**Background**

A hobby brand sells 1/8 and 1/10 scale off-road cars and light robot arm kits. Its customers drive through mud and standing water, and they strip gears when a wheel hits a kerb. The brand wants a strong, waterproof digital servo of standard size, with an output arm, to sell under its own name. It will be made under contract. This is a premium hobby product: strength and sealing come before the lowest price, but cost still counts.

**Goals**

- Stall torque of 4.41 N m (45 kg cm) at 8.4 V. The servo must also run from 5 V.
- 60 degrees in 0.20 s or less, unloaded, at 8.4 V.
- 270 degrees of travel, commanded by pulses of 500 to 2500 microseconds.
- A working load of 6 kg on a link 24 mm from the output axis. While it holds this in still air at 25 °C, the outside stays below 65 °C.
- No more than 0.6 degrees of free play at the output.
- A blocked linkage at stall torque must not bend or break anything.

**Constraints**

- 20,000 a year.
- Bay opening 40.5 x 20.5 mm, with four mounting screws on 49 x 10 mm. The output axis lies 10 mm from the middle of the screw pattern, along its length.
- At most 32 mm below the mounting face and 24 mm above it, arm included.
- At most 110 g with the arm.
- Output shaft with the common 25-tooth spline, 5.9 mm across, and an M3 thread in its end, so that other arms fit.
- The arm takes M3 links at 20 and 24 mm, and comes off with hand tools.
- IP67, in mud, grit and rain.
- A lead of at least 250 mm with the usual three-way servo plug, 2.54 mm pitch.

**Design reasoning**

**What 4.41 N m does inside a 20 mm box**

The bay fixes the body at 40 x 20 mm, so this is a packing problem with large forces in it. Stall torque on the inner link hole is 4.41 / 0.020 = 220 N, pulling sideways at the top of the arm. The working load, 6 kg at 24 mm, is 1.41 N m; I use 1.47, a third of stall. Stall is a short-time load, but nothing may yield under it.

A motor can of 17 mm in a 17.05 bore leaves 1.48 mm of wall on each side. I buy a brushed motor, 17 x 19.5, with 17,500 rpm and 21 mN m at stall on 8.4 V. Speed and torque then bracket the gear ratio. 60 degrees in 0.20 s is 50 rpm, so the ratio may be 350 at most. Four meshes at about 93% give 75%, and about 20.7 mN m remains after the lead and the bridge, so it must be at least 4.41 / (0.0207 x 0.75) = 284. I choose 9:50, 13:46, 10:49 and 13:42, together 311.2. That gives 4.8 N m and 337 degrees/s.

Three stages would save a gear, and with one mesh less 265:1 would do. But at least one stage would need 6.4:1. With a 9-tooth pinion at module 0.3 that is a 58-tooth wheel, 17.7 mm over its tips, and there are 17.76 mm between the walls, which leaves no running clearance. Finer teeth are no way out at the output, where the tooth force is 4.41 / 0.0084 = 525 N. The 42-tooth output wheel at module 0.4 is 17.36 over its tips and clears each wall by 0.2.

**Folding the train back over the motor**

The three faster meshes each have 59 teeth in all at module 0.3, so they share a centre distance of 8.85 mm. Gears 1 and 3 turn on one centre pin, 11 mm from the output, and gear 2 stands directly above the motor shaft. A bridge over the motor pinion carries gear 2's lower bush. Wheel 2 is a hat that drops over the bridge, and a slot 1.8 high lets wheel 1 reach the motor pinion.

Gear 2 can't run on a pin as the others do. Its 10-tooth pinion is 2.49 across the roots, and a 2 mm bore would leave a rim of 0.25. It is solid, with 1.98 pivots in brass bushes.

At stall both meshes of gear 3 push the centre pin the same way, 525 + 197 = 722 N. By moments about the top bush, some 290 N reaches the pin's seat in the deck. Gear 3 starts 4.5 mm above the middle of that seat, so the 2 mm pin sees about 290 x 4.5 / 0.785 = 1660 MPa. Hardened bearing steel yields near 2000 MPa, so a needle roller should bear that; a soft pin would bend.

The first mesh is tempered 42CrMo4. The rest are 16MnCr5, hobbed and case-hardened, and the last two meshes are cut at 25 degrees for thicker roots. I estimate 790 and 880 MPa at those roots at stall, still to be tested. On gears 1 to 3 the wheel is pressed onto the shortened teeth of its pinion, with one of the two left soft there.

**The output shaft**

The shaft runs in two full-complement ball bearings, 6 x 13 x 3.5 and 5 x 11 x 3, with centres 14.35 apart. The full tooth load is 525 / cos 25° = 579 N. With the 220 N at the arm's top, in the worst direction for each bearing, it puts 660 N on the upper and 440 N on the lower. I work their static ratings out at 760 and 530 N from assumed ball sets, so the supplier must confirm them.

The weakest section is the neck under the spline, 5.25 round the M3 hole. Torsion of 174 MPa and bending of 103 MPa combine to 320, against about 420 yield in the soft steel.

A stop arm under the output wheel runs in a curved track in the deck and meets its ends at 138 degrees each way, 3 behind the controller's limit.

A 300 degree potentiometer sits in line below the shaft. Driving it through gears would add their play to the reading, so an acetal sleeve grips the flatted ends of both shafts. The supplied arm is aluminium, split and clamped on the spline by two M2 screws.

**A case that is also the gearbox frame**

A moulded nylon case would be cheap at 20,000 a year. But the pin's seat, 2 mm wide and 2.5 deep, carries 290 / 5 = 58 MPa, and warm nylon would creep there and let the gears spread. Die-cast aluminium is the serious rival. Its seats for bearings, bushes, pin and motor would still need machining, and pores in a 0.8 mm floor could leak. I mill three pieces from 6061-T6 and anodise them black. The seats of each gear-room face are cut in one setting, which keeps the shafts parallel. Pockets between the screw posts save weight.

Holding the working load takes 1.47 / 311.2 = 4.7 mN m, about 1.1 A, or 2 W in the 1.7 ohm winding. The middle case takes this heat from the motor. Over 64 cm² at 10 W/m²K the rise is 31 K. The winding warms at least as much, which adds a seventh to its resistance and makes it 36 K.

**Water and wires**

Spigots on the middle case locate both covers. Round each lies a 0.6 silicone cord in a 0.44 step. There is an O-ring on the shaft and one under the head of each case screw. The lead is bonded in a rubber grommet whose flange is trapped between the end wall and a bulkhead, so a pull doesn't reach the solder. The lower cord has to cross the grommet's neck, and sealant beds it there.

The board lies flat in the bottom cover and is soldered straight to the motor tabs. The lead has 22 AWG cores: 4.8 A through 0.58 m of copper, out and back, loses 0.15 V.

**Putting it together**

The lower bearing and the bridge's bush go into the middle case. Gear 1 slides under the bridge and the centre pin is pressed through it. The motor and sensor enter from below. Gear 2, the output gear and gear 3 drop in from above, greased, and the top case closes them in. Then the board is screwed on and soldered, the lead potted, and the bottom cover fitted. Four M2 x 32 screws clamp all three pieces, with about 4 mm of thread in the top case.

The same screws open it for service. The potted lead makes a board change a soldering job.

**Check against the brief**

- Stall torque: not shown yet. I calculate 4.8 N m with a cold motor, 9% over, on an assumed gear efficiency. The rating holds down to 69% gear efficiency, so dry teeth could miss it, and so could a winding some 25 K warmer, whose resistance is a tenth higher. Before release the ratio has to rise towards the 350 that the speed allows, or the motor has to be stronger. Either way the controller's current limit has to be reset, so that a cold motor doesn't overload the centre pin and bearings. At 5 V the servo runs with about 60% of the torque.
- Speed: 0.18 s by calculation, to be tested with the drag of the gears and the shaft seal.
- Travel: met, 135 degrees each way. The response to the pulses is to be tested with the firmware.
- Working load: the torque is met by calculation, at a third of stall; the temperature isn't shown yet. The surface then reaches an estimated 61 °C or more, too near 65 to call met: how much hotter the winding runs than the case has to be worked out, and the surface tested.
- Free play: the teeth alone give 0.28 degrees. With bearing and pin play I estimate 0.49, to be tested. It depends on gear 3's bore being lapped by hand to 0.01 on its pin.
- Blocked at stall: the shaft neck holds by calculation; the teeth, bearings, centre pin and the arm's root are to be tested. The winding takes 4.8² x 1.7 = 39 W, so the controller has to fall back to 1.4 A after 0.6 s; its firmware isn't in the model yet. A linkage blocked at full speed can still damage teeth. A kerb does just that, so for cars the need is missed as it stands: before release a sprung servo saver has to go between arm and wheels. It must hold the working load, 1.41 N m, and give way below stall; the torque between the two has to be found by test, and the saver softens the steering.
- Bay: missed in a closed opening. The body and screws fit, with 28 mm below the mounting face and 20.5 above. The grommet stands 5.3 out of the end wall, so in a closed opening the rubber must be bent aside on the way in. By calculation that fails: upright, 0.5 mm is left beside the body, and tilted, with the cores just through at 9.4 above the base, it measures √(40² + 9.4²) = 41.1 across. Before release the lead has to leave downwards instead, through the solid end of the bottom cover beside the board, and turn aside in the 4 mm that the brief leaves below the base; this is to be tried in a closed opening. Three things have to be worked out first. From their pads to that end the cores have about 5 mm to turn back in, a radius of 2.5 or under twice their thickness, so the pads may have to move. The cover has to be threaded on the lead before soldering, with enough slack inside to take it off again. And the new hole needs a seal that also takes a pull. The model doesn't have these changes yet: its lead still leaves through the end wall, and it has no servo saver.
- Mass: met. I budgeted 80 g; the pieces as drawn add up to about 91.
- Spline, M3 thread and links: met, with 25 teeth 5.9 across, 6.5 mm of thread, and M3 links at 20 and 24 mm. The arm comes off with a hex key.
- IP67: to be tested, first where the lower cord crosses the grommet, and again at the lead's new way out through the base. The shaft ring has no wiper ahead of it, so it is to be run in grit too, and needs one if it wears.
- Lead: met, about 290 mm.
- Volume and cost: not costed. Milling three case pieces and lapping a bore by hand, 20,000 times a year, have to be timed and priced before release.

One more tight spot is the motor's rear end, which clears the board by 0.1 mm. I order the motor at 19.5 at most, with an insulated end. Beside the motor, the middle case's lower spigot is down to 0.33 mm thick.

design.py (build123d, millimetres) builds the pieces and their assembly, and ends with product, the parts list, where each made piece names the folder of its shop programs. Its other words: bodies: what moves as one, the first standing still; joins: how the copies of a body hold; joints: a tree, each at 0 in the pose drawn; couples: gears, screws, belts and cables; cables: drawn only; order: each copy with the way it comes from, and how far; show: about six seconds of the product at work; stands: false if it is held, hung or bolted down; mounted: what a wall, door or bench holds; in_place: wound, tied or threaded where it sits; yearly: how many are made in a year; spec: the ratings, loads, sizes and flows of such a product; drives: what moves each axis; tools: tool points with their payload; tolerances: datums, sizes and fits that matter, by piece. Part 1 of 2:

FILE: design.py
"""Standard-size waterproof digital servo, 45 kg cm, with a 25-tooth clamping horn."""
import math
from collections import namedtuple

from build123d import *


# ---- Case. The three case pieces share one origin: the middle of the base.
CASE_L, CASE_W, CASE_R = 40, 20, 1
Z_LOWER_SEAM, Z_UPPER_SEAM, Z_TOP = 11.4, 28, 40
TAB_L, TAB_T, TAB_R = 54.5, 3, 1.5
MOUNT_X, MOUNT_Y, MOUNT_D, MOUNT_SLOT = 49, 10, 4.5, 2.6  # standard servo bay, holes 49 x 10
CORNER_CUT, CORNER_DROP, CORNER_R = 6, 2, 1.5
BOSS_D, Z_BOSS = 14, 42
TOP_CHAMFER, BASE_CHAMFER, LEAD_IN, SEAT_LEAD = 0.5, 0.3, 0.2, 0.3
SCREW_X, SCREW_Y = 17.5, 7.5
RECESS_R, RECESS_H = 2.2, 1.2
SCREW_D, SCREW_L, SCREW_HOLE, SCREW_HEAD = 2, 32, 2.1, 4
SCREW_RING, RING_SEAT_D, RING_SEAT_H = (2, 0.6), 3.4, 0.48
Z_SCREW_THREAD, Z_SCREW_DRILL = 34.4, 35.6

# ---- Case joints: a spigot of the middle case enters each cover, and a seal lies round it.
# With 0.08 either way on the cord and 0.02 on the step, the squeeze is 0.05 to 0.25 and the gland never quite full.
WALL, FLOOR, POCKET_R, BOSS_WALL = 1.12, 0.8, 1.6, 1
SPIGOT_H, SPIGOT_PLAY, SPIGOT_R, SPIGOT_LEAD, SOCKET_H = 0.8, 0.03, 1.35, 0.1, 0.9
GLAND_W, GLAND_H, SEAL_CORD = 0.82, 0.44, 0.6
TOP_POST_R, BOTTOM_POST_R, MIDDLE_POST_R, MIDDLE_WALL, MIDDLE_R = 1.75, 2, 1.9, 1.85, 2.1

# ---- Gear train: 50/9 x 46/13 x 49/10 x 42/13 = 311.2 : 1, involute. "topped" shortens a pinion's tips, in modules, so that they keep a land, and "filled" raises the roots.
# The first mesh is of 30 HRC steel: 600 MPa on the flanks at the working load, where it bears 770.
# The last two meshes are cut at 25 degrees and case-hardened. At 4.41 N m they carry 197 and 525 N: 790 and 880 MPa at the roots, 2250 and 2150 on the flanks.
Gear = namedtuple("Gear", "module teeth shift angle backlash topped filled", defaults=(0, 0))
MOTOR_PINION, WHEEL_1 = Gear(0.3, 9, 0.45, 20, 0.015, 0.1), Gear(0.3, 50, -0.45, 20, 0.045)
PINION_1, WHEEL_2 = Gear(0.3, 13, 0.7, 20, 0.015, 0.15), Gear(0.3, 46, -0.7, 20, 0.035)
PINION_2, WHEEL_3 = Gear(0.3, 10, 0.4, 25, 0.015, 0.15), Gear(0.3, 49, -0.4, 25, 0.015)
PINION_3, OUTPUT_WHEEL = Gear(0.4, 13, 0.3, 25, 0.01), Gear(0.4, 42, -0.3, 25, 0.015)
SPLINE = Gear(0.22, 25, -0.09, 30, 0, filled=0.9)  # 25T servo spline, 5.9 across and 5.3 at its roots


def centres(pinion, wheel):
    return pinion.module * (pinion.teeth + wheel.teeth) / 2


def tip_d(gear):
    return gear.module * (gear.teeth + 2 + 2 * gear.shift - 2 * gear.topped)


def root_d(gear):
    return gear.module * (gear.teeth - 2.5 + 2 * gear.shift + 2 * gear.filled)


X_OUTPUT = 10
X_CENTRE = X_OUTPUT - centres(PINION_3, OUTPUT_WHEEL)
X_OUTER = X_CENTRE - centres(PINION_1, WHEEL_2)
X_MOTOR = X_CENTRE - centres(MOTOR_PINION, WHEEL_1)

# Gears 1 and 3 run on the centre pin, with 1.2 tooth depths of rim or more. Pinion 2 is solid, and runs on pivots of its own.
CENTRE_PIN_D, CENTRE_PIN_L, CENTRE_SEAT, CENTRE_SEAT_H = 2, 15.8, 1.98, 2.5  # a DIN 5402 needle roller, which is never over its length
FAST_BORE = 2.03  # of gear 1, whose play the output doesn't feel
CENTRE_BORE = 2.01  # gear 3 is lapped to it by hand once its wheel is pressed on; the programs end with the reamer
OUTER_BORE, PIVOT_D, PIVOT_L = 2, 1.98, 2.3
END_PLAY, GEAR_GAP, GEAR_ROOM, EDGE_BREAK = 0.15, 0.05, 0.15, 0.1
BUSH_D, BUSH_SEAT, BUSH_PROUD, Z_BUSH_FLOOR = 5.03, 5, 0.2, 39.3
BUSH_PILOT, REAM_SHORT, BUSH_LEAD = 4.9, 0.5, 0.6  # a seat is reamed to just short of its floor, and the bush's chamfer clears the rest
Z_UNDER_DECK, Z_DECK, Z_CEILING, Z_CROWN_ROOM = 21.6, 25.7, 36.8, 39.1
BRIDGE_D, Z_BRIDGE, BRIDGE_SLOT_H, CHAMBER_D, Z_CHAMBER = 7.6, 31.6, 1.8, 4.2, 27.7
WHEEL_1_W, WHEEL_2_W, WHEEL_3_W, OUTPUT_W = 1.2, 1.2, 2.7, 4.7
PINION_1_L, PINION_2_L, PINION_3_L, PINION_1_CHAMFER, THRUST_D, THRUST_H = 3, 4.85, 7.65, 0.3, 3.4, 0.2
HAT_D, HAT_BORE, HAT_ROOF, Z_WHEEL_2 = 10, 8.2, 1.8, 27.45
# Each wheel is pressed cold on the shortened teeth of its pinion, and one of the two is soft there: their outside, the wheel's pilot hole, and the press on every flank
STUB_1, STUB_2, STUB_3, PILOT_1, PILOT_2, PILOT_3, STUB_PRESS = 4.3, 3.3, 5.6, 3.7, 2.6, 4.6, 0.01
Z_GEAR_1, Z_GEAR_2 = Z_DECK + THRUST_H, Z_BRIDGE + BUSH_PROUD
Z_GEAR_3 = Z_GEAR_1 + PINION_1_L + GEAR_GAP
CENTRE_BUSH_L = Z_BUSH_FLOOR - (Z_GEAR_1 + PINION_1_L + PINION_3_L + END_PLAY)
OUTER_BUSH_L = Z_BUSH_FLOOR - (Z_GEAR_2 + PINION_2_L + END_PLAY)
HAT_H = Z_GEAR_2 + HAT_ROOF - Z_WHEEL_2
Z_MOTOR_PINION, MOTOR_PINION_L = 24.4, 3
MOTOR_PINION_BORE, KNURL_D, KNURL_ROOT, KNURL_GAP = 1.2, 1.28, 1.1, 0.3  # only the ribs of the shaft's straight knurl bite, and the metal flows into its gaps

# ---- Output shaft. Each bearing's outer ring lies on a shoulder, and the shaft floats between the inner rings.
Z_OUTPUT, Z_SPLINE_TOP, OUTPUT_FLOAT = 29, 46.3, 0.1
UPPER_BEARING, LOWER_BEARING, BEARING_PRESS, SLIP = (6, 13, 3.5), (5, 11, 3), 0.01, 0.01
UPPER_COLLAR_D, LOWER_COLLAR_D, RELIEF_H, UPPER_RELIEF_D, LOWER_RELIEF_D = 6.7, 6.2, 0.2, 11.4, 9.6
SHAFT_RING, SHAFT_GLAND_D, Z_SHAFT_GLAND, SHAFT_HOLE = (6, 1), 7.7, 41.5, 6.2
SPLINE_L, SPLINE_LEAD, NECK_D, NECK_L, RING_LEAD = 3.2, 0.3, 5.25, 0.5, 1  # a 20 degree cone leads the shaft ring from the neck on to its journal
CENTRE_THREAD, CENTRE_THREAD_L, CENTRE_DRILL_L = 3, 6.5, 8  # for a centre screw, which a clamping horn can do without
TRAVEL, STOP_ANGLE = 135, 138  # each way from neutral: the controller's range, and the hard stop behind it
STOP_W, STOP_H, STOP_REACH, STOP_HUB_D = 3.6, 1.5, 7.7, 8
STOP_RADIUS = CASE_W / 2 - MIDDLE_WALL - STOP_W / 2
Z_LOWER_BEARING = Z_DECK - LOWER_BEARING[2]
Z_JOURNAL_END = Z_LOWER_BEARING - RELIEF_H

# ---- Sensor. An acetal sleeve is pressed on the flatted ends of both shafts, so that it follows the output without play.
TANG_D, TANG_FLAT, TANG_L, TANG_GAP = 3, 0.9, 2.3, 0.3  # the flat is measured from the axis
COUPLING_D, COUPLING_L, COUPLING_PRESS, COUPLING_DRAFT = 4.8, 4.5, 0.04, 0.5  # the press is a side
POT_L, POT_W, POT_H, POT_EAR_T, POT_SCREW_Y, Z_POT_SEAT = 11, 9.4, 4.5, 1, 6.4, 16.4
POT_COLLAR_D, POT_COLLAR_H, POT_PILOT, POT_SEAT_W = 6, 1.2, 6.03, 8
POT_LUG_Y, POT_LUG_H, POT_PITCH = -4, 1.5, 2
Z_COUPLING = Z_JOURNAL_END - TANG_L - (TANG_GAP + COUPLING_L) / 2
SENSOR_SOCKET, SENSOR_PLUG, SENSOR_PITCH, SENSOR_WIRE_D = (5, 4.25, 2.9), (4, 5, 1.8), 1, 0.6  # JST SH, three ways: across, along the plug's way, and high
SOCKET_AT, PLUG_DEPTH, PLUG_GRIP = (8, 4), 3, 0.04  # the middle of the socket's mouth, which faces +y and grips the plug's sides

# ---- Motor and board
MOTOR_D, MOTOR_L, MOTOR_BORE, MOTOR_WALL, Z_MOTOR_FACE, PILOT_PLAY = 17, 19.5, 17.05, 0.8, 22.9, 0.05
MOTOR_NOSE_D, MOTOR_NOSE_H, MOTOR_SHAFT_D, MOTOR_SCREW_Y, MOTOR_TAB_Y = 5, 1.2, 1.5, 6, 5.5
SMALL_SCREW_D, SMALL_SCREW_L, SMALL_SCREW_HOLE, SMALL_HEAD, HEAD_SEAT_D, HEAD_SEAT_H = 1.6, 4, 1.8, (3.2, 1.3), 3.4, 0.4
SMALL_THREAD_L, SMALL_DRILL_L = 3.8, 4.6
BOARD_T, Z_BOARD, BOARD_W, BOARD_ENDS, BOARD_CORNER, BOARD_R = 0.8, 2.5, 17.2, (-13.6, 15), 3.5, 1
BOARD_SCREW_AT, BOARD_SCREW_L, SPACER_D, SPACER_L, SPACER_SEAT_D, SPACER_POST_R = (3.2, 6.4), 12, 3, 8, 3.1, 1.95
X_LEAD_PADS, LEAD_PAD_PITCH, TAB_HOLE, LEAD_HOLE = 12.6, 2.5, 1.7, 1
SEALANT_W, SEALANT_COVER = 8, 0.6
FILM_L, FILM_W, FILM_T, FILM_CORNER = 28, 16.6, 0.2, 3
Z_BOARD_TOP = Z_BOARD + BOARD_T

# ---- Lead
WIRE_D, WIRE_WEB, Z_LEAD = 1.3, 0.5, 8.75
GROMMET_L, GROMMET_W, GROMMET_H, GROMMET_R, GROMMET_FOOT = 5.3, 6.4, 3.7, 0.5, (1.2, 0.2)
NOTCH_W, NOTCH_BELOW, FLANGE_W, FLANGE_T, FLANGE_BELOW = 5.4, 1.4, 8.4, 2, 2.5
FLANGE_SLOT, X_BULKHEAD = 2.1, 15.4  # the flange stands in a slot between the end wall and a bulkhead
X_FLANGE = CASE_L / 2 - WALL - FLANGE_T
LEAD_BEND_R = X_FLANGE - X_LEAD_PADS
GROMMET_SQUEEZE, LEAD_SQUEEZE = 0.15, 0.1  # a side; together a quarter of the rubber between notch and lead
PLUG_L, PLUG_W, PLUG_T, PLUG_PITCH = 14, 7.9, 2.6, 2.54  # JR servo plug for 0.64 square pins
PLUG_AT, PLUG_SLOPE = (40.3, 3, 25.1), 27
TIE_AT, TIE_SLOPE, TIE_R, TIE_WIRE = (53.2, 0.3, 41.2), 72, 4.5, 1.2

# ---- Horn
Z_HORN, HORN_H, ARM_T, HUB_D = 43, 5.5, 3.5, 14.8
ARM_TIP_W, ARM_ROOT_W, ARM_BLEND, HORN_CHAMFER = 7.2, 8.4, 10, 0.4
LINK_RADII, LINK_THREAD, LINK_BOSS_W, LINK_SINK = (20, 24), 3, 5.8, 0.25
RELIEF_X, RELIEF_D, SLIT_W = 9.8, 3, 0.8
HORN_RECESS_D, HORN_RECESS_H, HORN_HOLE = 8.8, 1.2, 3.2
HORN_PILOT, SPLINE_PLAY = 5.4, 0.02
CLAMP_X, CLAMP_Z, CLAMP_SEAT_Y, CLAMP_NOTCH_W, CLAMP_NOTCH_H, CLAMP_NOTCH_R = 5.1, 1.9, 3.3, 5.6, 4.1, 1.05
CLAMP_D, CLAMP_L, CLAMP_HOLE, CLAMP_HEAD = 2, 7, 2.2, 3.3

SCREW_PLACES = [(sx * SCREW_X, sy * SCREW_Y) for sx in (-1, 1) for sy in (-1, 1)]
CORNERS = [(sx * CASE_L / 2, sy * CASE_W / 2) for sx in (-1, 1) for sy in (-1, 1)]
MOUNT_PLACES = [(sx * MOUNT_X / 2, sy * MOUNT_Y / 2) for sx in (-1, 1) for sy in (-1, 1)]
MOTOR_SCREW_PLACES = [(X_MOTOR, s * MOTOR_SCREW_Y) for s in (-1, 1)]
POT_SCREW_PLACES = [(X_OUTPUT, s * POT_SCREW_Y) for s in (-1, 1)]
BOARD_SCREW_PLACES = [(BOARD_SCREW_AT[0], s * BOARD_SCREW_AT[1]) for s in (-1, 1)]
PIN_PLACES = [(X_CENTRE, 0), (X_OUTER, 0)]
UP = (Align.CENTER, Align.CENTER, Align.MIN)
CUT = Mode.SUBTRACT


# ---------------------------------------------------------------- shared sketches and features
def polar(radius, degrees):
    return radius * math.cos(math.radians(degrees)), radius * math.sin(math.radians(degrees))


def layer(sketch, z0, z1, mode=Mode.ADD):
    """Extrudes a plan between two heights."""
    extrude(Pos(0, 0, z0) * sketch, amount=z1 - z0, dir=(0, 0, 1), mode=mode)


def discs(d, places=((0, 0),)):
    with BuildSketch() as plan:
        with Locations(*places):
            Circle(d / 2)
    return plan.sketch


def turned(points):
    """A half section (radius, height), to be revolved about z."""
    with BuildSketch(Plane.XZ) as section:
        with BuildLine():
            Polyline(*points, close=True)
        make_face()
    return section.sketch


def lead_in(d, places, z, into, size=SEAT_LEAD):
    """Chamfers the mouths of bores that go up (into = 1) or down (-1) from a face at z."""
    for x, y in places:
        cone = turned([(0, z), (d / 2 + size, z), (d / 2, z + into * size), (0, z + into * size)])
        revolve(Pos(x, y) * cone, Axis((x, y, 0), (0, 0, 1)), mode=CUT)


def drill_end(d, places, z0, z1):
    """The end of blind holes, from z0 to z1 and on into the drill's point."""
    point = z1 + math.copysign(0.3 * d - 0.06, z1 - z0)
    for x, y in places:
        hole = turned([(0, z0), (d / 2, z0), (d / 2, z1), (0.1, point), (0, point)])
        revolve(Pos(x, y) * hole, Axis((x, y, 0), (0, 0, 1)), mode=CUT)


def half_tooth(gear, radius):
    """Half the angle of an involute tooth at a radius, in degrees."""
    pressure = math.radians(gear.angle)
    pitch_r = gear.module * gear.teeth / 2
    thickness = gear.module * (math.pi / 2 + 2 * gear.shift * math.tan(pressure)) - gear.backlash
    roll = math.acos(min(1, pitch_r * math.cos(pressure) / radius))
    return math.degrees(thickness / (2 * pitch_r) + math.tan(pressure) - pressure - math.tan(roll) + roll)


def teeth(gear):
    """A spur gear's outline, with one tooth on +x."""
    root, tip = root_d(gear) / 2, tip_d(gear) / 2
    start = max(root, gear.module * gear.teeth / 2 * math.cos(math.radians(gear.angle)))
    pitch = 360 / gear.teeth
    with BuildSketch() as plan:
        with BuildLine():
            for at in (k * pitch for k in range(gear.teeth)):
                rising, falling = ([polar(r, at + side * half_tooth(gear, r)) for r in (start, (start + tip) / 2, tip)] for side in (-1, 1))
                foot = half_tooth(gear, root)
                ThreePointArc(*rising)
                ThreePointArc(rising[2], polar(tip, at), falling[2])
                ThreePointArc(*falling)
                ThreePointArc(polar(root, at + foot), polar(root, at + pitch / 2), polar(root, at + pitch - foot))
                if start > root:
                    Line(polar(root, at - foot), rising[0])
                    Line(falling[0], polar(root, at + foot))
        make_face()
    return plan.sketch


def socket_points(gear, pilot_d, outer_d, play):
    """The outline of the broach whose hole takes a gear's teeth between two diameters, with play all round."""
    radii = (pilot_d / 2, (pilot_d + outer_d) / 4, outer_d / 2 + play)
    flank = [(r, half_tooth(gear, r) + math.degrees(play / r)) for r in radii]
    tooth = [(r, -a) for r, a in flank] + flank[::-1]
    return [polar(r, k * 360 / gear.teeth + a) for k in range(gear.teeth) for r, a in tooth]


def socket(points):
    with BuildSketch() as plan:
        Polygon(*points, align=None)
    return plan.sketch


SOCKET_1 = socket_points(PINION_1, PILOT_1, STUB_1, -STUB_PRESS)
SOCKET_2 = socket_points(PINION_2, PILOT_2, STUB_2, -STUB_PRESS)
SOCKET_3 = socket_points(PINION_3, PILOT_3, STUB_3, -STUB_PRESS)
HORN_SOCKET = socket_points(SPLINE, HORN_PILOT, tip_d(SPLINE), SPLINE_PLAY)


def meshed(pinion, wheel, turn, toward):
    """How a pinion is turned that stands at the angle "toward" from a wheel with this turn."""
    return (toward + 180 + (180 - (turn - toward) * wheel.teeth) / pinion.teeth) % (360 / pinion.teeth)


def tang_plan(press=0):
    """The flatted end of the output shaft and of the sensor's shaft."""
    with BuildSketch() as plan:
        Circle(TANG_D / 2 - press)
        split(bisect_by=Plane.YZ.offset(TANG_FLAT - press), keep=Keep.BOTTOM)
    return plan.sketch


def case_plan(inset=0, radius=CASE_R):
    with BuildSketch() as plan:
        RectangleRounded(CASE_L - 2 * inset, CASE_W - 2 * inset, radius)
    return plan.sketch


def spigot_plan():
    return case_plan(WALL + SPIGOT_PLAY, SPIGOT_R)


def socket_plan():
    return case_plan(WALL, SPIGOT_R)


def gland_plan():
    return case_plan(WALL - GLAND_W, SPIGOT_R + GLAND_W)


def room_plan(wall, post_r, corner_r=POCKET_R, x_to=None):
    """The room inside the walls, which leaves a post round each case screw."""
    with BuildSketch() as plan:
        Rectangle(CASE_L - 2 * wall, CASE_W - 2 * wall)
        with Locations(*SCREW_PLACES):
            Circle(post_r, mode=CUT)
        with Locations(*CORNERS):
            Rectangle(CASE_L - 2 * SCREW_X, CASE_W - 2 * SCREW_Y, mode=CUT)
        if x_to is not None:
            split(bisect_by=Plane.YZ.offset(x_to), keep=Keep.BOTTOM)
        fillet(plan.vertices(), corner_r)
    return plan.sketch


# ---------------------------------------------------------------- top case
def tab_plan():
    with BuildSketch() as plan:
        RectangleRounded(TAB_L, CASE_W, TAB_R)
    return plan.sketch


def mount_slot_plan():
    with BuildSketch() as plan:
        with Locations(*[(math.copysign((MOUNT_X + TAB_L) / 4, x), y) for x, y in MOUNT_PLACES]):
            SlotCenterToCenter((TAB_L - MOUNT_X) / 2, MOUNT_SLOT)
    return plan.sketch


def crown_plan():
    with BuildSketch() as plan:
        Rectangle(CASE_L, CASE_W)
        chamfer(plan.vertices(), CORNER_CUT)
        fillet(plan.vertices(), CORNER_R)
    return plan.sketch


def crown_room_plan():
    """It leaves a boss round the bearing, and from it a rib that holds both bushes."""
    with BuildSketch() as plan:
        add(crown_plan())
        offset(amount=-WALL)
        split(bisect_by=Plane.YZ.offset(X_OUTPUT), keep=Keep.BOTTOM)
        with Locations((X_OUTPUT, 0)):
            Circle(UPPER_BEARING[1] / 2 + BOSS_WALL, mode=CUT)
            SlotCenterToCenter(2 * (X_OUTPUT - X_OUTER), BUSH_SEAT + 2 * BOSS_WALL, mode=CUT)
        offset(amount=-POCKET_R)
        offset(amount=POCKET_R)
    return plan.sketch


def make_top_case():
    output = [(X_OUTPUT, 0)]
    z_shoulder = Z_CEILING + UPPER_BEARING[2]
    with BuildPart() as case:
        layer(crown_plan(), Z_UPPER_SEAM, Z_TOP)
        chamfer(case.edges().group_by(Axis.Z)[-1], TOP_CHAMFER)
        layer(discs(BOSS_D, output), Z_TOP, Z_BOSS)
        chamfer(case.edges().group_by(Axis.Z)[-1], TOP_CHAMFER)
        layer(case_plan(), Z_UPPER_SEAM, Z_TOP - CORNER_DROP)
        layer(tab_plan(), Z_UPPER_SEAM, Z_UPPER_SEAM + TAB_T)
        layer(discs(MOUNT_D, MOUNT_PLACES), Z_UPPER_SEAM, Z_UPPER_SEAM + TAB_T, CUT)
        layer(mount_slot_plan(), Z_UPPER_SEAM, Z_UPPER_SEAM + TAB_T, CUT)
        # seal step, socket for the spigot, and gear room
        layer(gland_plan(), Z_UPPER_SEAM, Z_UPPER_SEAM + GLAND_H, CUT)
        layer(socket_plan(), Z_UPPER_SEAM, Z_UPPER_SEAM + SOCKET_H, CUT)
        layer(room_plan(WALL, TOP_POST_R), Z_UPPER_SEAM, Z_CEILING, CUT)
        layer(crown_room_plan(), Z_CEILING, Z_CROWN_ROOM, CUT)
        # bearing seat, shaft gland, bush seats and screw threads
        layer(discs(UPPER_BEARING[1] - BEARING_PRESS, output), Z_CEILING, z_shoulder, CUT)
        layer(discs(UPPER_RELIEF_D, output), z_shoulder, z_shoulder + RELIEF_H / 2, CUT)
        layer(discs(SHAFT_GLAND_D, output), z_shoulder, Z_SHAFT_GLAND, CUT)
        layer(discs(SHAFT_HOLE, output), Z_SHAFT_GLAND, Z_BOSS, CUT)
        layer(discs(BUSH_PILOT, PIN_PLACES), Z_CEILING, Z_BUSH_FLOOR, CUT)
        layer(discs(BUSH_SEAT, PIN_PLACES), Z_CEILING, Z_BUSH_FLOOR - REAM_SHORT, CUT)
        lead_in(UPPER_BEARING[1] - BEARING_PRESS, output, Z_CEILING, 1)
        lead_in(SHAFT_GLAND_D, output, z_shoulder + RELIEF_H / 2, 1, LEAD_IN)
        lead_in(BUSH_SEAT, PIN_PLACES, Z_CEILING, 1, LEAD_IN)
        layer(discs(SCREW_D, SCREW_PLACES), Z_UPPER_SEAM, Z_SCREW_THREAD, CUT)
        drill_end(SCREW_D - 0.4, SCREW_PLACES, Z_SCREW_THREAD, Z_SCREW_DRILL)
    return case.part


# ---------------------------------------------------------------- middle case
LOWER_SEAT_D = LOWER_BEARING[1] - BEARING_PRESS
Z_FOOT, Z_RIM = Z_LOWER_SEAM - SPIGOT_H, Z_UPPER_SEAM + SPIGOT_H
Z_BRIDGE_SEAT, Z_SPACER_SEAT = Z_GEAR_2 - OUTER_BUSH_L, Z_BOARD_TOP + SPACER_L
BRIDGE_SLOT_D = tip_d(WHEEL_1) + 2 * GEAR_ROOM


def deck_plan():
    """Room for gears 1 and 2, and the curved track whose ends have the stop arm's outline, and take it on its whole flank."""
    with BuildSketch() as plan:
        add(room_plan(MIDDLE_WALL, MIDDLE_POST_R, MIDDLE_R))
        split(bisect_by=Plane.YZ.offset(X_OUTPUT), keep=Keep.BOTTOM)
        for side in (-1, 1):
            with BuildLine(mode=Mode.PRIVATE) as track:
                CenterArc((X_OUTPUT, 0), STOP_RADIUS, side * 90, side * (90 - STOP_ANGLE))
            SlotArc(track.wire(), STOP_W)
            with Locations(Pos(X_OUTPUT, 0) * Rot(0, 0, side * (180 - STOP_ANGLE)) * Pos(STOP_RADIUS / 2, 0)):
                SlotCenterToCenter(STOP_RADIUS, STOP_W)
        with Locations((X_OUTPUT, 0)):
            Circle(LOWER_SEAT_D / 2 + SEAT_LEAD + 0.05)
    return plan.sketch


def sensor_room_plan():
    """It leaves a wall round the motor, and a post for each of the board's spacers."""
    x_posts, y_posts = BOARD_SCREW_AT
    with BuildSketch() as plan:
        add(room_plan(MIDDLE_WALL, MIDDLE_POST_R))
        split(bisect_by=Plane.YZ.offset(X_MOTOR))
        with Locations((X_MOTOR, 0)):
            Circle(MOTOR_BORE / 2 + MOTOR_WALL, mode=CUT)
        with Locations(*[(x_posts, s * CASE_W / 2) for s in (-1, 1)]):
            SlotCenterToCenter(CASE_W - 2 * y_posts, 2 * SPACER_POST_R, rotation=90, mode=CUT)
        corners = plan.vertices().filter_by_position(Axis.X, X_MOTOR, X_OUTPUT).group_by(Axis.Y)
        fillet(corners[0] + corners[-1], POCKET_R)
    return plan.sketch


def deep_room_plan():
    """On both sides of the sensor's seat the pocket goes on up to the deck."""
    x_seat, x_end = X_OUTPUT + POT_SEAT_W / 2, CASE_L / 2 - MIDDLE_WALL
    with BuildSketch() as plan:
        add(sensor_room_plan())
        split(bisect_by=Plane.YZ.offset(BOARD_SCREW_AT[0]), keep=Keep.BOTTOM)
        with Locations((BOARD_SCREW_AT[0], 0)):
            RectangleRounded(2 * (X_OUTPUT - BOARD_SCREW_AT[0]) - POT_SEAT_W, 2 * (BOARD_SCREW_AT[1] - SPACER_POST_R), POCKET_R)
        with Locations(((x_seat + x_end) / 2, 0)):
            RectangleRounded(x_end - x_seat, 2 * (SCREW_Y - MIDDLE_R), POCKET_R)
    return plan.sketch


def make_middle_case():
    motor, output, centre, outer = [(X_MOTOR, 0)], [(X_OUTPUT, 0)], PIN_PLACES[:1], PIN_PLACES[1:]
    with BuildPart() as case:
        layer(case_plan(), Z_LOWER_SEAM, Z_UPPER_SEAM)
        layer(spigot_plan(), Z_FOOT, Z_RIM)
        chamfer(case.edges().group_by(Axis.Z)[0] + case.edges().group_by(Axis.Z)[-1], SPIGOT_LEAD)
        # gear deck, and the bridge over the motor pinion, which carries gear 2 and is slotted for wheel 1
        layer(deck_plan(), Z_DECK, Z_RIM, CUT)
        layer(discs(BRIDGE_D, outer), Z_DECK, Z_BRIDGE)
        layer(discs(BRIDGE_SLOT_D, centre), Z_DECK, Z_DECK + BRIDGE_SLOT_H, CUT)
        layer(discs(BUSH_PILOT, outer), Z_BRIDGE_SEAT, Z_BRIDGE, CUT)
        layer(discs(BUSH_SEAT, outer), Z_BRIDGE_SEAT + REAM_SHORT, Z_BRIDGE, CUT)
        lead_in(BUSH_SEAT, outer, Z_BRIDGE, -1, LEAD_IN)
        # the centre pin stands on the floor of a blind seat, above the motor's face
        layer(discs(CENTRE_SEAT, centre), Z_DECK - CENTRE_SEAT_H, Z_DECK, CUT)
        lead_in(CENTRE_SEAT, centre, Z_DECK, -1, EDGE_BREAK)
        # seat of the lower bearing, and in line with it the sensor's pilot
        layer(discs(LOWER_SEAT_D, output), Z_LOWER_BEARING, Z_DECK, CUT)
        lead_in(LOWER_SEAT_D, output, Z_DECK, -1)
        layer(discs(LOWER_RELIEF_D, output), Z_JOURNAL_END, Z_DECK, CUT)
        layer(discs(POT_PILOT, output), Z_POT_SEAT, Z_DECK, CUT)
        # motor bore
        layer(discs(MOTOR_BORE, motor), Z_FOOT, Z_MOTOR_FACE, CUT)
        layer(discs(MOTOR_NOSE_D + PILOT_PLAY, motor), Z_MOTOR_FACE, Z_MOTOR_FACE + MOTOR_NOSE_H + RELIEF_H, CUT)
        layer(discs(CHAMBER_D, motor), Z_MOTOR_FACE, Z_CHAMBER, CUT)
        layer(discs(SMALL_SCREW_HOLE, MOTOR_SCREW_PLACES), Z_MOTOR_FACE, Z_DECK, CUT)
        layer(discs(HEAD_SEAT_D, MOTOR_SCREW_PLACES), Z_DECK - HEAD_SEAT_H, Z_DECK, CUT)
        # sensor pocket, seats of the board's spacers, and their threads
        layer(sensor_room_plan(), Z_FOOT, Z_POT_SEAT, CUT)
        layer(deep_room_plan(), Z_POT_SEAT, Z_UNDER_DECK, CUT)
        lead_in(POT_PILOT, output, Z_POT_SEAT, 1)
        layer(discs(SPACER_SEAT_D, BOARD_SCREW_PLACES), Z_FOOT, Z_SPACER_SEAT, CUT)
        for places, z in ((POT_SCREW_PLACES, Z_POT_SEAT), (BOARD_SCREW_PLACES, Z_SPACER_SEAT)):
            layer(discs(SMALL_SCREW_D, places), z, z + SMALL_THREAD_L, CUT)
            drill_end(SMALL_SCREW_D - 0.35, places, z + SMALL_THREAD_L, z + SMALL_DRILL_L)
        layer(discs(SCREW_HOLE, SCREW_PLACES), Z_FOOT, Z_RIM, CUT)
    return case.part


# ---------------------------------------------------------------- bottom cover
def base_plan():
    """The base, less a recess for each screw head that opens to its corner."""
    with BuildSketch() as plan:
        Rectangle(CASE_L, CASE_W)
        with Locations(*CORNERS):
            RectangleRounded(CASE_L - 2 * (SCREW_X - RECESS_R), CASE_W - 2 * (SCREW_Y - RECESS_R), RECESS_R, mode=CUT)
    return plan.sketch


Z_COVER_POSTS = RECESS_H + RING_SEAT_H + FLOOR


def cover_room_plan():
    return room_plan(WALL, BOTTOM_POST_R, x_to=X_BULKHEAD)


def cover_floor_plan():
    """The lowest part of the board room, which keeps a wall behind the screw recesses."""
    return room_plan(WALL, RECESS_R + 1.2, x_to=X_BULKHEAD)


def flange_slot_plan():
    with BuildSketch() as plan:
        with Locations((CASE_L / 2 - WALL - FLANGE_SLOT / 2, 0)):
            SlotCenterToCenter(FLANGE_W, FLANGE_SLOT, rotation=90)
    return plan.sketch


def make_bottom_cover():
    with BuildPart() as cover:
        layer(base_plan(), 0, RECESS_H)
        chamfer(cover.edges().group_by(Axis.Z)[0], BASE_CHAMFER)
        layer(case_plan(), RECESS_H, Z_LOWER_SEAM)
        # seal step, socket for the spigot, and board room
        layer(gland_plan(), Z_LOWER_SEAM - GLAND_H, Z_LOWER_SEAM, CUT)
        layer(socket_plan(), Z_LOWER_SEAM - SOCKET_H, Z_LOWER_SEAM, CUT)
        layer(cover_room_plan(), Z_COVER_POSTS, Z_LOWER_SEAM, CUT)
        layer(cover_floor_plan(), FLOOR, Z_COVER_POSTS, CUT)
        # the lead's notch through end wall and bulkhead, and the slot that holds the grommet both ways
        with Locations((X_BULKHEAD, 0, Z_LEAD - NOTCH_BELOW)):
            Box(CASE_W, NOTCH_W, Z_LOWER_SEAM, align=UP, mode=CUT)
        layer(flange_slot_plan(), Z_LEAD - FLANGE_BELOW, Z_LOWER_SEAM, CUT)
        layer(discs(SCREW_HOLE, SCREW_PLACES), RECESS_H, Z_LOWER_SEAM, CUT)
        layer(discs(RING_SEAT_D, SCREW_PLACES), RECESS_H, RECESS_H + RING_SEAT_H, CUT)
    return cover.part


# ---------------------------------------------------------------- gears
AXIS = [(0, 0)]


def make_motor_pinion():
    with BuildPart() as pinion:
        layer(teeth(MOTOR_PINION), 0, MOTOR_PINION_L)
        layer(discs(MOTOR_PINION_BORE), 0, MOTOR_PINION_L, CUT)
        lead_in(MOTOR_PINION_BORE, AXIS, 0, 1, EDGE_BREAK)
    return pinion.part


def pinion_outline(gear, length, stub_d, stub_l, end_chamfer=EDGE_BREAK):
    """A pinion's blank as (radius, height), from the foot up: a stub with a lead-in, which keys into the wheel, and the working teeth."""
    stub, tip = stub_d / 2, tip_d(gear) / 2
    return [(stub - LEAD_IN, 0), (stub, LEAD_IN), (stub, stub_l), (tip, stub_l), (tip, length - end_chamfer), (tip - end_chamfer, length)]


PINION_1_OUTLINE = [(THRUST_D / 2, -THRUST_H), (THRUST_D / 2, 0), *pinion_outline(PINION_1, PINION_1_L, STUB_1, WHEEL_1_W, PINION_1_CHAMFER)]
PINION_2_OUTLINE = [(PIVOT_D / 2 - LEAD_IN, -PIVOT_L), (PIVOT_D / 2, LEAD_IN - PIVOT_L), (PIVOT_D / 2, 0), *pinion_outline(PINION_2, PINION_2_L, STUB_2, HAT_ROOF),
                    (PIVOT_D / 2, PINION_2_L), (PIVOT_D / 2, PINION_2_L + PIVOT_L - LEAD_IN), (PIVOT_D / 2 - LEAD_IN, PINION_2_L + PIVOT_L)]
PINION_3_OUTLINE = pinion_outline(PINION_3, PINION_3_L, STUB_3, WHEEL_3_W)


def cut_teeth(gear, z0, z1):
    """Cuts the gaps between a gear's teeth out of its blank, whose rim becomes their tips."""
    with BuildSketch() as gaps:
        Circle(tip_d(gear))
        add(teeth(gear._replace(topped=gear.topped - 0.05)), mode=CUT)
    layer(gaps.sketch, z0, z1, CUT)


def hobbed_pinion(gear, outline, bore=None):
    foot, top = outline[0][1], outline[-1][1]
    with BuildPart() as pinion:
        revolve(turned([(0, foot), *outline, (0, top)]), Axis.Z)
        cut_teeth(gear, foot, top)
        if bore:
            layer(discs(bore), foot, top, CUT)
            lead_in(bore, AXIS, foot, 1, EDGE_BREAK)
            lead_in(bore, AXIS, top, -1, EDGE_BREAK)
    return pinion.part


def make_pinion_1():
    """A plain ring at its foot runs on the deck. Its chamfered end clears the output wheel, and carries gear 3."""
    return hobbed_pinion(PINION_1, PINION_1_OUTLINE, FAST_BORE)


def make_pinion_2():
    return hobbed_pinion(PINION_2, PINION_2_OUTLINE)


def make_pinion_3():
    return hobbed_pinion(PINION_3, PINION_3_OUTLINE, CENTRE_BORE)


def flat_wheel(gear, width, pilot_d, points):
    with BuildPart() as wheel:
        layer(teeth(gear), 0, width)
        layer(socket(points), 0, width, CUT)
        lead_in(pilot_d, AXIS, width, -1, LEAD_IN)
    return wheel.part


def make_wheel_1():
    return flat_wheel(WHEEL_1, WHEEL_1_W, PILOT_1, SOCKET_1)


def make_wheel_2():
    with BuildPart() as wheel:
        layer(teeth(WHEEL_2), 0, WHEEL_2_W)
        layer(discs(HAT_D), WHEEL_2_W, HAT_H)
        chamfer(wheel.edges().group_by(Axis.Z)[-1], LEAD_IN)
        layer(discs(HAT_BORE), 0, HAT_H - HAT_ROOF, CUT)
        layer(socket(SOCKET_2), HAT_H - HAT_ROOF, HAT_H, CUT)
        lead_in(PILOT_2, AXIS, HAT_H, -1, LEAD_IN)
    return wheel.part


def make_wheel_3():
    return flat_wheel(WHEEL_3, WHEEL_3_W, PILOT_3, SOCKET_3)


# Heights on the output gear, from the wheel's lower face
TANG_END, LOWER_END, LOWER_SHOULDER = Z_JOURNAL_END - TANG_L - Z_OUTPUT, Z_JOURNAL_END - Z_OUTPUT, Z_DECK - Z_OUTPUT
UPPER_SHOULDER, SPLINE_TOP = Z_CEILING - OUTPUT_FLOAT - Z_OUTPUT, Z_SPLINE_TOP - Z_OUTPUT
SPLINE_FOOT = SPLINE_TOP - SPLINE_L
UPPER_END = SPLINE_FOOT - NECK_L - RING_LEAD
LOWER_JOURNAL_D, UPPER_JOURNAL_D = LOWER_BEARING[0] - SLIP, UPPER_BEARING[0] - SLIP


def stop_arm_plan():
    """It points at the centre pin at neutral, and ends inside the wheel's roots, where the hob passes."""
    with BuildSketch() as plan:
        with Locations((-STOP_RADIUS / 2, 0)):
            SlotCenterToCenter(STOP_RADIUS, STOP_W)
        Circle(STOP_HUB_D / 2)
        fillet(plan.vertices().filter_by_position(Axis.X, -STOP_HUB_D / 2, 0), MIDDLE_R)
        Circle(STOP_REACH, mode=Mode.INTERSECT)
    return plan.sketch


def make_output_gear():
    tang, lower, upper, spline = TANG_D / 2, LOWER_JOURNAL_D / 2, UPPER_JOURNAL_D / 2, tip_d(SPLINE) / 2
    with BuildPart() as gear:
        # the shaft from the sensor's tang up: lower journal and collar, upper collar and journal, lead-in, neck and spline
        revolve(turned([(0, TANG_END), (tang - SEAT_LEAD, TANG_END), (tang, TANG_END + SEAT_LEAD), (tang, LOWER_END),
                        (lower - LEAD_IN, LOWER_END), (lower, LOWER_END + LEAD_IN), (lower, LOWER_SHOULDER), (LOWER_COLLAR_D / 2, LOWER_SHOULDER), (LOWER_COLLAR_D / 2, 0),
                        (UPPER_COLLAR_D / 2, 0), (UPPER_COLLAR_D / 2, UPPER_SHOULDER), (upper, UPPER_SHOULDER), (upper, UPPER_END),
                        (NECK_D / 2, UPPER_END + RING_LEAD), (NECK_D / 2, SPLINE_FOOT),
                        (spline, SPLINE_FOOT), (spline, SPLINE_TOP - SPLINE_LEAD), (spline - SPLINE_LEAD, SPLINE_TOP), (0, SPLINE_TOP)]), Axis.Z)
        cut_teeth(SPLINE, SPLINE_FOOT, SPLINE_TOP)
        layer(teeth(OUTPUT_WHEEL), 0, OUTPUT_W)
        layer(discs(CENTRE_THREAD), SPLINE_TOP - CENTRE_THREAD_L, SPLINE_TOP, CUT)
        drill_end(CENTRE_THREAD - 0.5, AXIS, SPLINE_TOP, SPLINE_TOP - CENTRE_DRILL_L)
        # the stop arm is milled from the solid, so that no hole weakens the rim, and the tang's flat with it
        layer(stop_arm_plan(), -STOP_H, 0)
        with Locations((TANG_FLAT, 0, LOWER_END)):
            Box(TANG_D, TANG_D, TANG_L, align=(Align.MIN, Align.CENTER, Align.MAX), mode=CUT)
    return gear.part


def make_sensor_coupling():
    """It is the same either way up, and both mouths lead a shaft in."""
    with BuildPart() as sleeve:
        with BuildSketch(Plane.XY.offset(COUPLING_L / 2)):
            Circle(COUPLING_D / 2)
        extrude(amount=COUPLING_L / 2, both=True, taper=COUPLING_DRAFT)
        layer(tang_plan(COUPLING_PRESS), 0, COUPLING_L, CUT)
        chamfer(sleeve.edges().filter_by(Plane.XY).filter_by(lambda edge: edge.length < math.pi * TANG_D), SEAT_LEAD)
    return sleeve.part


def pin_bush(bore, length):
    with BuildPart() as bush:
        Cylinder(BUSH_D / 2, length, align=UP)
        chamfer(bush.edges().group_by(Axis.Z)[-1], BUSH_LEAD)
        Cylinder(bore / 2, length, align=UP, mode=CUT)
        chamfer(bush.edges().group_by(Axis.Z)[0].sort_by(SortBy.RADIUS)[0], LEAD_IN)
    return bush.part


def make_centre_bush():
    return pin_bush(CENTRE_BORE, CENTRE_BUSH_L)


def make_outer_bush():
    """One for each pivot of gear 2. The rim of wheel 3 passes under the upper one."""
    return pin_bush(OUTER_BORE, OUTER_BUSH_L)


# ---------------------------------------------------------------- horn
def horn_plan():
    tip = LINK_RADII[-1]
    with BuildSketch() as plan:
        Circle(HUB_D / 2)
        with BuildLine():
            Polyline((tip, ARM_TIP_W / 2), (0, ARM_ROOT_W / 2), (0, -ARM_ROOT_W / 2), (tip, -ARM_TIP_W / 2))
            ThreePointArc((tip, -ARM_TIP_W / 2), (tip + ARM_TIP_W / 2, 0), (tip, ARM_TIP_W / 2))
        make_face()
        fillet(plan.vertices().filter_by_position(Axis.X, 1, HUB_D / 2).filter_by(lambda v: abs(v.Y) > 1), ARM_BLEND)
    return plan.sketch


def link_boss_plan():
    with BuildSketch() as plan:
        with Locations((sum(LINK_RADII) / 2, 0)):
            SlotCenterToCenter(LINK_RADII[1] - LINK_RADII[0], LINK_BOSS_W)
    return plan.sketch


def clamp_notch_plan():
    """A seat for each clamp screw's head: one on either side of the hub."""
    with BuildSketch() as plan:
        with Locations(*[(s * (CLAMP_X + 0.2), -s * (CLAMP_SEAT_Y + HUB_D / 4)) for s in (-1, 1)]):
            RectangleRounded(CLAMP_NOTCH_W, HUB_D / 2, CLAMP_NOTCH_R)
    return plan.sketch


HORN_SOCKET_H = Z_SPLINE_TOP - Z_HORN
LINK_PLACES = [(x, 0) for x in LINK_RADII]


def make_horn():
    with BuildPart() as horn:
        layer(horn_plan(), HORN_H - ARM_T, HORN_H)
        chamfer(horn.edges().group_by(Axis.Z)[-1], HORN_CHAMFER)
        layer(discs(HUB_D), 0, HORN_H - ARM_T)
        layer(link_boss_plan(), 0, HORN_H - ARM_T)
        chamfer(horn.edges().group_by(Axis.Z)[0], LEAD_IN)
        layer(socket(HORN_SOCKET), 0, HORN_SOCKET_H, CUT)
        lead_in(HORN_PILOT, AXIS, 0, 1, TOP_CHAMFER)
        layer(discs(HORN_HOLE), 0, HORN_H, CUT)
        layer(discs(HORN_RECESS_D), HORN_H - HORN_RECESS_H, HORN_H, CUT)
        lead_in(HORN_RECESS_D, AXIS, HORN_H, -1, LEAD_IN)
        layer(discs(LINK_THREAD, LINK_PLACES), 0, HORN_H, CUT)
        lead_in(LINK_THREAD, LINK_PLACES, HORN_H, -1, LINK_SINK)
        lead_in(LINK_THREAD, LINK_PLACES, 0, 1, LINK_SINK)
        layer(discs(RELIEF_D, [(RELIEF_X, 0)]), 0, HORN_H, CUT)
        layer(clamp_notch_plan(), 0, CLAMP_NOTCH_H, CUT)
        with Locations((RELIEF_X, 0, 0)):
            Box(RELIEF_X + HUB_D, SLIT_W, HORN_H, align=(Align.MAX, Align.CENTER, Align.MIN), mode=CUT)
        # each clamp screw passes one half of the hub and is threaded into the other
        for s in (-1, 1):
            with Locations(Plane((s * CLAMP_X, 0, CLAMP_Z), z_dir=(0, s, 0))):
                Cylinder(CLAMP_D / 2, HUB_D / 2, align=UP, mode=CUT)
                Cylinder(CLAMP_HOLE / 2, CLAMP_SEAT_Y, align=(Align.CENTER, Align.CENTER, Align.MAX), mode=CUT)
    return horn.part


# ---------------------------------------------------------------- board, film and grommet
def board_plan():
    """Its corners at the lead's end are cut off for the screw recesses."""
    with BuildSketch() as plan:
        with Locations((sum(BOARD_ENDS) / 2, 0)):
            Rectangle(BOARD_ENDS[1] - BOARD_ENDS[0], BOARD_W)
        chamfer(plan.vertices().group_by(Axis.X)[-1], BOARD_CORNER)
        fillet(plan.vertices().group_by(Axis.X)[0], BOARD_R)
    return plan.sketch


MOTOR_PADS = [(X_MOTOR, s * MOTOR_TAB_Y) for s in (-1, 1)]
LEAD_PADS = [(X_LEAD_PADS, k * LEAD_PAD_PITCH) for k in (-1, 0, 1)]
POT_LUGS = [(k * POT_PITCH, POT_LUG_Y) for k in (-1, 0, 1)]


def make_board():
    """It is fitted with its parts downward, so its y runs against the case's."""
    with BuildPart() as board:
        layer(board_plan(), 0, BOARD_T)
        for d, places in ((TAB_HOLE, MOTOR_PADS), (LEAD_HOLE, LEAD_PADS), (SMALL_SCREW_HOLE, BOARD_SCREW_PLACES)):
            layer(discs(d, [(x, -y) for x, y in places]), 0, BOARD_T, CUT)
    return board.part


def film_plan():
    with BuildSketch() as plan:
        Rectangle(FILM_L, FILM_W)
        chamfer(plan.vertices(), FILM_CORNER)
    return plan.sketch


def make_insulating_film():
    with BuildPart() as film:
        layer(film_plan(), 0, FILM_T)
    return film.part


def lead_section():
    """The lead's way: three cores and the webs that join them, less the squeeze."""
    with BuildSketch(Plane.YZ) as section:
        with GridLocations(WIRE_D, 0, 3, 1):
            Circle(WIRE_D / 2 - LEAD_SQUEEZE)
        Rectangle(2 * WIRE_D, WIRE_WEB - LEAD_SQUEEZE)
    return section.sketch


def make_grommet():
    """Its origin is where the lead passes the end wall's outer face."""
    top, on_wall = GROMMET_H / 2, (Align.MAX, Align.CENTER, Align.MIN)
    neck_h = Z_LOWER_SEAM - Z_LEAD + NOTCH_BELOW + 2 * GROMMET_SQUEEZE
    with BuildPart() as grommet:
        Box(GROMMET_L, GROMMET_W, GROMMET_H, align=(Align.MIN, Align.CENTER, Align.CENTER))
        fillet(grommet.edges().filter_by(Axis.X) + grommet.edges().group_by(Axis.X)[-1], GROMMET_R)
        split(bisect_by=Plane.YZ.offset(GROMMET_FOOT[0]))
        with BuildSketch(Plane.YZ):
            RectangleRounded(GROMMET_W - 2 * GROMMET_FOOT[1], GROMMET_H - GROMMET_FOOT[1], GROMMET_R)
        extrude(amount=GROMMET_FOOT[0])
        # the neck fills the cover's notch and carries the seal's step across it, and the flange takes a pull or a push on the lead
        with Locations((0, 0, -NOTCH_BELOW - GROMMET_SQUEEZE)):
            Box(WALL, NOTCH_W + 2 * GROMMET_SQUEEZE, neck_h - GLAND_H, align=on_wall)
            Box(WALL - GLAND_W, NOTCH_W + 2 * GROMMET_SQUEEZE, neck_h, align=on_wall)
        with Locations((-WALL, 0, -FLANGE_BELOW)):
            Box(FLANGE_T, FLANGE_W, FLANGE_BELOW + top + GROMMET_SQUEEZE, align=on_wall)
        extrude(lead_section(), amount=GROMMET_L, both=True, mode=CUT)
    return grommet.part


# ---------------------------------------------------------------- bought parts
MOTOR_END_T, ARMATURE_D = 2, 11.6


def make_motor():
    """Can, magnets and brush cap; the mounting face is at z = 0."""
    with BuildPart() as motor:
        layer(discs(MOTOR_D), -MOTOR_L, 0)
        chamfer(motor.edges(), 0.4)
        layer(discs(MOTOR_NOSE_D), 0, MOTOR_NOSE_H)
        layer(discs(ARMATURE_D + 0.6), MOTOR_END_T - MOTOR_L, -MOTOR_END_T, CUT)
        layer(discs(MOTOR_SHAFT_D + 0.04), 0.3 - MOTOR_L, MOTOR_NOSE_H, CUT)
        layer(discs(SMALL_SCREW_D, [(0, y) for _, y in MOTOR_SCREW_PLACES]), -MOTOR_END_T - 0.5, 0, CUT)
        with Locations(*[(0, y, -MOTOR_L) for _, y in MOTOR_PADS]):
            Box(1.5, 0.3, 1.7, align=(Align.CENTER, Align.CENTER, Align.MAX))
    return motor.part

def make_motor_rotor():
    """Shaft with its stepped and knurled end, three wound poles and commutator."""
    z_step = Z_MOTOR_PINION - Z_MOTOR_FACE
    with BuildPart() as rotor:
        layer(discs(ARMATURE_D), -13.5, -MOTOR_END_T - 1)
        with PolarLocations(ARMATURE_D / 2, 3):
            Box(4, 1.2, 2 * MOTOR_L, mode=CUT)
        layer(discs(3.5), MOTOR_END_T - MOTOR_L + 0.1, -MOTOR_END_T - 0.1)
        layer(discs(MOTOR_SHAFT_D), 0.5 - MOTOR_L, z_step)
        with BuildSketch() as knurl:
            Circle(KNURL_D / 2)
            with PolarLocations(KNURL_ROOT / 2, 8):
                Rectangle(KNURL_GAP, KNURL_GAP, align=(Align.MIN, Align.CENTER), mode=CUT)
        layer(knurl.sketch, z_step, z_step + MOTOR_PINION_L - SEAT_LEAD)
        layer(discs(KNURL_ROOT), z_step, z_step + MOTOR_PINION_L)
    return rotor.part


def make_potentiometer():
    """Its seating face is at z = 0."""
    with BuildPart() as pot:
        Box(POT_L, POT_W, POT_H, align=(Align.CENTER, Align.CENTER, Align.MAX))
        chamfer(pot.edges().filter_by(Axis.Z), 0.6)
        with BuildSketch():
            SlotCenterToCenter(2 * POT_SCREW_Y, 3.3, rotation=90)
        extrude(amount=-POT_EAR_T)
        layer(discs(POT_COLLAR_D), 0, POT_COLLAR_H)
        layer(discs(TANG_D + 0.04), 1 - POT_H, POT_COLLAR_H, CUT)
        layer(discs(SMALL_SCREW_HOLE, [(0, y) for _, y in POT_SCREW_PLACES]), -POT_EAR_T, 0, CUT)
        with Locations(*[(x, y, -POT_H) for x, y in POT_LUGS]):
            Box(1, 0.3, POT_LUG_H, align=(Align.CENTER, Align.CENTER, Align.MAX))
    return pot.part


def make_potentiometer_shaft():
    """The coupling stops on the shoulder where the flat ends."""
    z_flat = Z_COUPLING - Z_POT_SEAT
    with BuildPart() as shaft:
        layer(discs(TANG_D), 1.05 - POT_H, z_flat)
        layer(tang_plan(), z_flat, z_flat + (COUPLING_L - TANG_GAP) / 2)
        chamfer(shaft.edges().group_by(Axis.Z)[-1], LEAD_IN)
    return shaft.part


def make_sensor_socket():
    """It stands on the board with its mouth at y = 0, and a rib in the mouth keys the plug."""
    (width, length, height), (plug_w, _, plug_h) = SENSOR_SOCKET, SENSOR_PLUG
    with BuildPart() as housing:
        Box(width, length, height, align=(Align.CENTER, Align.MAX, Align.MIN))
        with Locations((0, 0, height / 2)):
            Box(plug_w - PLUG_GRIP, PLUG_DEPTH, plug_h, align=(Align.CENTER, Align.MAX, Align.CENTER), mode=CUT)
        with Locations((0, 0, (height - plug_h) / 2)):
            Box(0.8, PLUG_DEPTH, 0.3, align=(Align.CENTER, Align.MAX, Align.MIN))
    return housing.part


def make_sensor_plug():
    """Its nose is at y = 0, and the wires are crimped in its back."""
    width, length, height = SENSOR_PLUG
    with BuildPart() as plug:
        Box(width, length, height, align=(Align.CENTER, Align.MIN, Align.CENTER))
        with Locations((0, length, 0)):
            Box(SENSOR_SOCKET[0], 1, height, align=(Align.CENTER, Align.MAX, Align.CENTER))
        with Locations((0, 0, -height / 2)):
            Box(0.9, length, 0.35, align=(Align.CENTER, Align.MIN, Align.MIN), mode=CUT)
        with Locations(*[(k * SENSOR_PITCH, length, 0) for k in (-1, 0, 1)]):
            Box(0.7, 2, 0.7, align=(Align.CENTER, Align.MAX, Align.CENTER), mode=CUT)
    return plug.part


def make_bearing_ring(size, inner):
    """The inner ring, or the outer ring with the balls."""
    bore, outside, width = size
    parting = bore + (outside - bore) * 0.3
    with BuildPart() as ring:
        layer(discs(parting if inner else outside), 0, width)
        layer(discs(bore if inner else parting + 0.1), 0, width, CUT)
        chamfer(ring.edges().filter_by(GeomType.CIRCLE).group_by(SortBy.RADIUS)[0 if inner else -1], 0.15)
    return ring.part


def make_centre_pin():
    with BuildPart() as pin:
        Cylinder(CENTRE_PIN_D / 2, CENTRE_PIN_L, align=UP)
        chamfer(pin.edges().filter_by(GeomType.CIRCLE), EDGE_BREAK)
    return pin.part


def make_board_spacer():
    with BuildPart() as spacer:
        layer(discs(SPACER_D), 0, SPACER_L)
        chamfer(spacer.edges().filter_by(GeomType.CIRCLE), EDGE_BREAK)
        layer(discs(SMALL_SCREW_HOLE), 0, SPACER_L, CUT)
    return spacer.part


def make_o_ring(bore, cord):
    with BuildPart() as ring:
        Torus((bore + cord) / 2, cord / 2)
    return ring.part


def make_case_seal():
    """A ring of round cord, as it lies stretched round the spigot."""
    path = case_plan(WALL + SPIGOT_PLAY - SEAL_CORD / 2, SPIGOT_R + SEAL_CORD / 2).wire()
    with BuildPart() as seal:
        with BuildSketch(Plane(path @ 0, z_dir=path % 0)):
            Circle(SEAL_CORD / 2)
        sweep(path=path)
    return seal.part


def make_pan_screw(d, length, head_d, head_h):
    with BuildPart() as screw:
        with BuildSketch(Plane.XZ):
            with BuildLine():
                Polyline((head_d / 4, head_h), (0, head_h), (0, 0), (head_d / 2, 0), (head_d / 2, head_h / 4))
                RadiusArc((head_d / 4, head_h), (head_d / 2, head_h / 4), head_d / 2)
            make_face()
        revolve(axis=Axis.Z)
        layer(discs(d), -length, 0)
        chamfer(screw.edges().group_by(Axis.Z)[0], d / 8)
        for turn in (0, 90):
            with BuildSketch(Plane.XZ.rotated((0, 0, turn))):
                Polygon((-head_d * 0.3, head_h), (-d / 6, head_h * 0.2), (d / 6, head_h * 0.2), (head_d * 0.3, head_h), align=None)
            extrude(amount=d / 8, both=True, mode=CUT)
    return screw.part


def make_clamp_screw():
    with BuildPart() as screw:
        Cylinder(CLAMP_HEAD / 2, 2, align=UP)
        chamfer(screw.edges().group_by(Axis.Z)[-1], LEAD_IN)
        layer(discs(CLAMP_D), -CLAMP_L, 0)
        chamfer(screw.edges().group_by(Axis.Z)[0], 0.25)
        with BuildSketch(Plane.XY.offset(2)):
            RegularPolygon(0.75, 6, major_radius=False)
        extrude(amount=-1.1, mode=CUT)
    return screw.part


CONTACT_W, CONTACT_L, CONTACT_X = 1.6, 11, 2.2
CONTACT_ROWS = [k * PLUG_PITCH for k in (-1, 0, 1)]


def make_plug():
    """The lead enters at x = 0. Each way has a latch and a window."""
    ahead = (Align.MIN, Align.CENTER, Align.CENTER)
    with BuildPart() as plug:
        Box(PLUG_L, PLUG_W, PLUG_T, align=ahead)
        chamfer(plug.edges().filter_by(Axis.X).group_by(Axis.Z)[0], 0.5)
        with Locations(*[(0, y, 0) for y in CONTACT_ROWS]):
            Box(CONTACT_X + CONTACT_L, CONTACT_W, CONTACT_W, align=ahead, mode=CUT)
            Box(PLUG_L, 1, 1, align=ahead, mode=CUT)
        with BuildSketch(Plane.XY.offset(PLUG_T / 2)):
            with Locations(*[(9, y) for y in CONTACT_ROWS]):
                Rectangle(1.6, 2.1)
                with Locations((-2.3, -0.9), (-2.3, 0.9)):
                    Rectangle(3, 0.3)
        extrude(amount=-0.6, mode=CUT)
    return plug.part


def make_plug_contact():
    with BuildPart() as contact:
        Box(CONTACT_L, CONTACT_W, CONTACT_W, align=(Align.MIN, Align.CENTER, Align.CENTER))
        with Locations((CONTACT_L, 0, 0)):
            Box(6, 0.64, 0.64, align=(Align.MAX, Align.CENTER, Align.CENTER), mode=CUT)
        with Locations((6.5, 0, CONTACT_W / 2)):
            Box(0.8, 1.2, 0.35, align=UP)
    return contact.part


def make_lead_sealant():
    """It pots the three cores from the grommet's flange down to their solder joints. Its origin is the middle of their bend."""
    outside, foot, board_end = LEAD_BEND_R + WIRE_D / 2 + SEALANT_COVER, Z_BOARD_TOP - Z_LEAD + LEAD_BEND_R, BOARD_ENDS[1] - X_FLANGE
    with BuildPart() as sealant:
        with BuildSketch(Plane.XZ):
            with BuildLine():
                Polyline((-outside, 0), (-outside, foot), (board_end, foot), (board_end, LEAD_BEND_R - NOTCH_BELOW), (0, LEAD_BEND_R - NOTCH_BELOW), (0, outside))
                RadiusArc((-outside, 0), (0, outside), outside)
            make_face()
        extrude(amount=SEALANT_W / 2, both=True)
        with Locations(*[(board_end, s * (NOTCH_W + SEALANT_W) / 2, 0) for s in (-1, 1)]):
            Box(outside, SEALANT_W + 2 * EDGE_BREAK, outside, align=(Align.MIN, Align.CENTER, Align.MIN), mode=CUT)
        # the cores' way: side by side through the bulkhead, then spread to their pads
        for width, arc in ((3 * WIRE_D + 0.4, 90), (2 * LEAD_PAD_PITCH + WIRE_D + 0.2, 55)):
            with BuildSketch() as way:
                with Locations((-LEAD_BEND_R, 0)):
                    SlotOverall(width, WIRE_D + 0.2, rotation=90)
            revolve(way.sketch, Axis.Y, arc, mode=CUT)
        layer(way.sketch, foot, 0, CUT)
    return sealant.part


def make_twist_tie():
    with BuildPart() as tie:
        with BuildLine() as coil:
            Helix(TIE_WIRE + 0.1, 3 * (TIE_WIRE + 0.1), TIE_R, center=(0, 0, -1.5 * TIE_WIRE))
        with BuildSketch(Plane(coil.line @ 0, z_dir=coil.line % 0)):
            Circle(TIE_WIRE / 2)
        sweep(is_frenet=True)
    return tie.part


if __name__ == "__main__":
    turn_3 = meshed(PINION_3, OUTPUT_WHEEL, 0, 180)
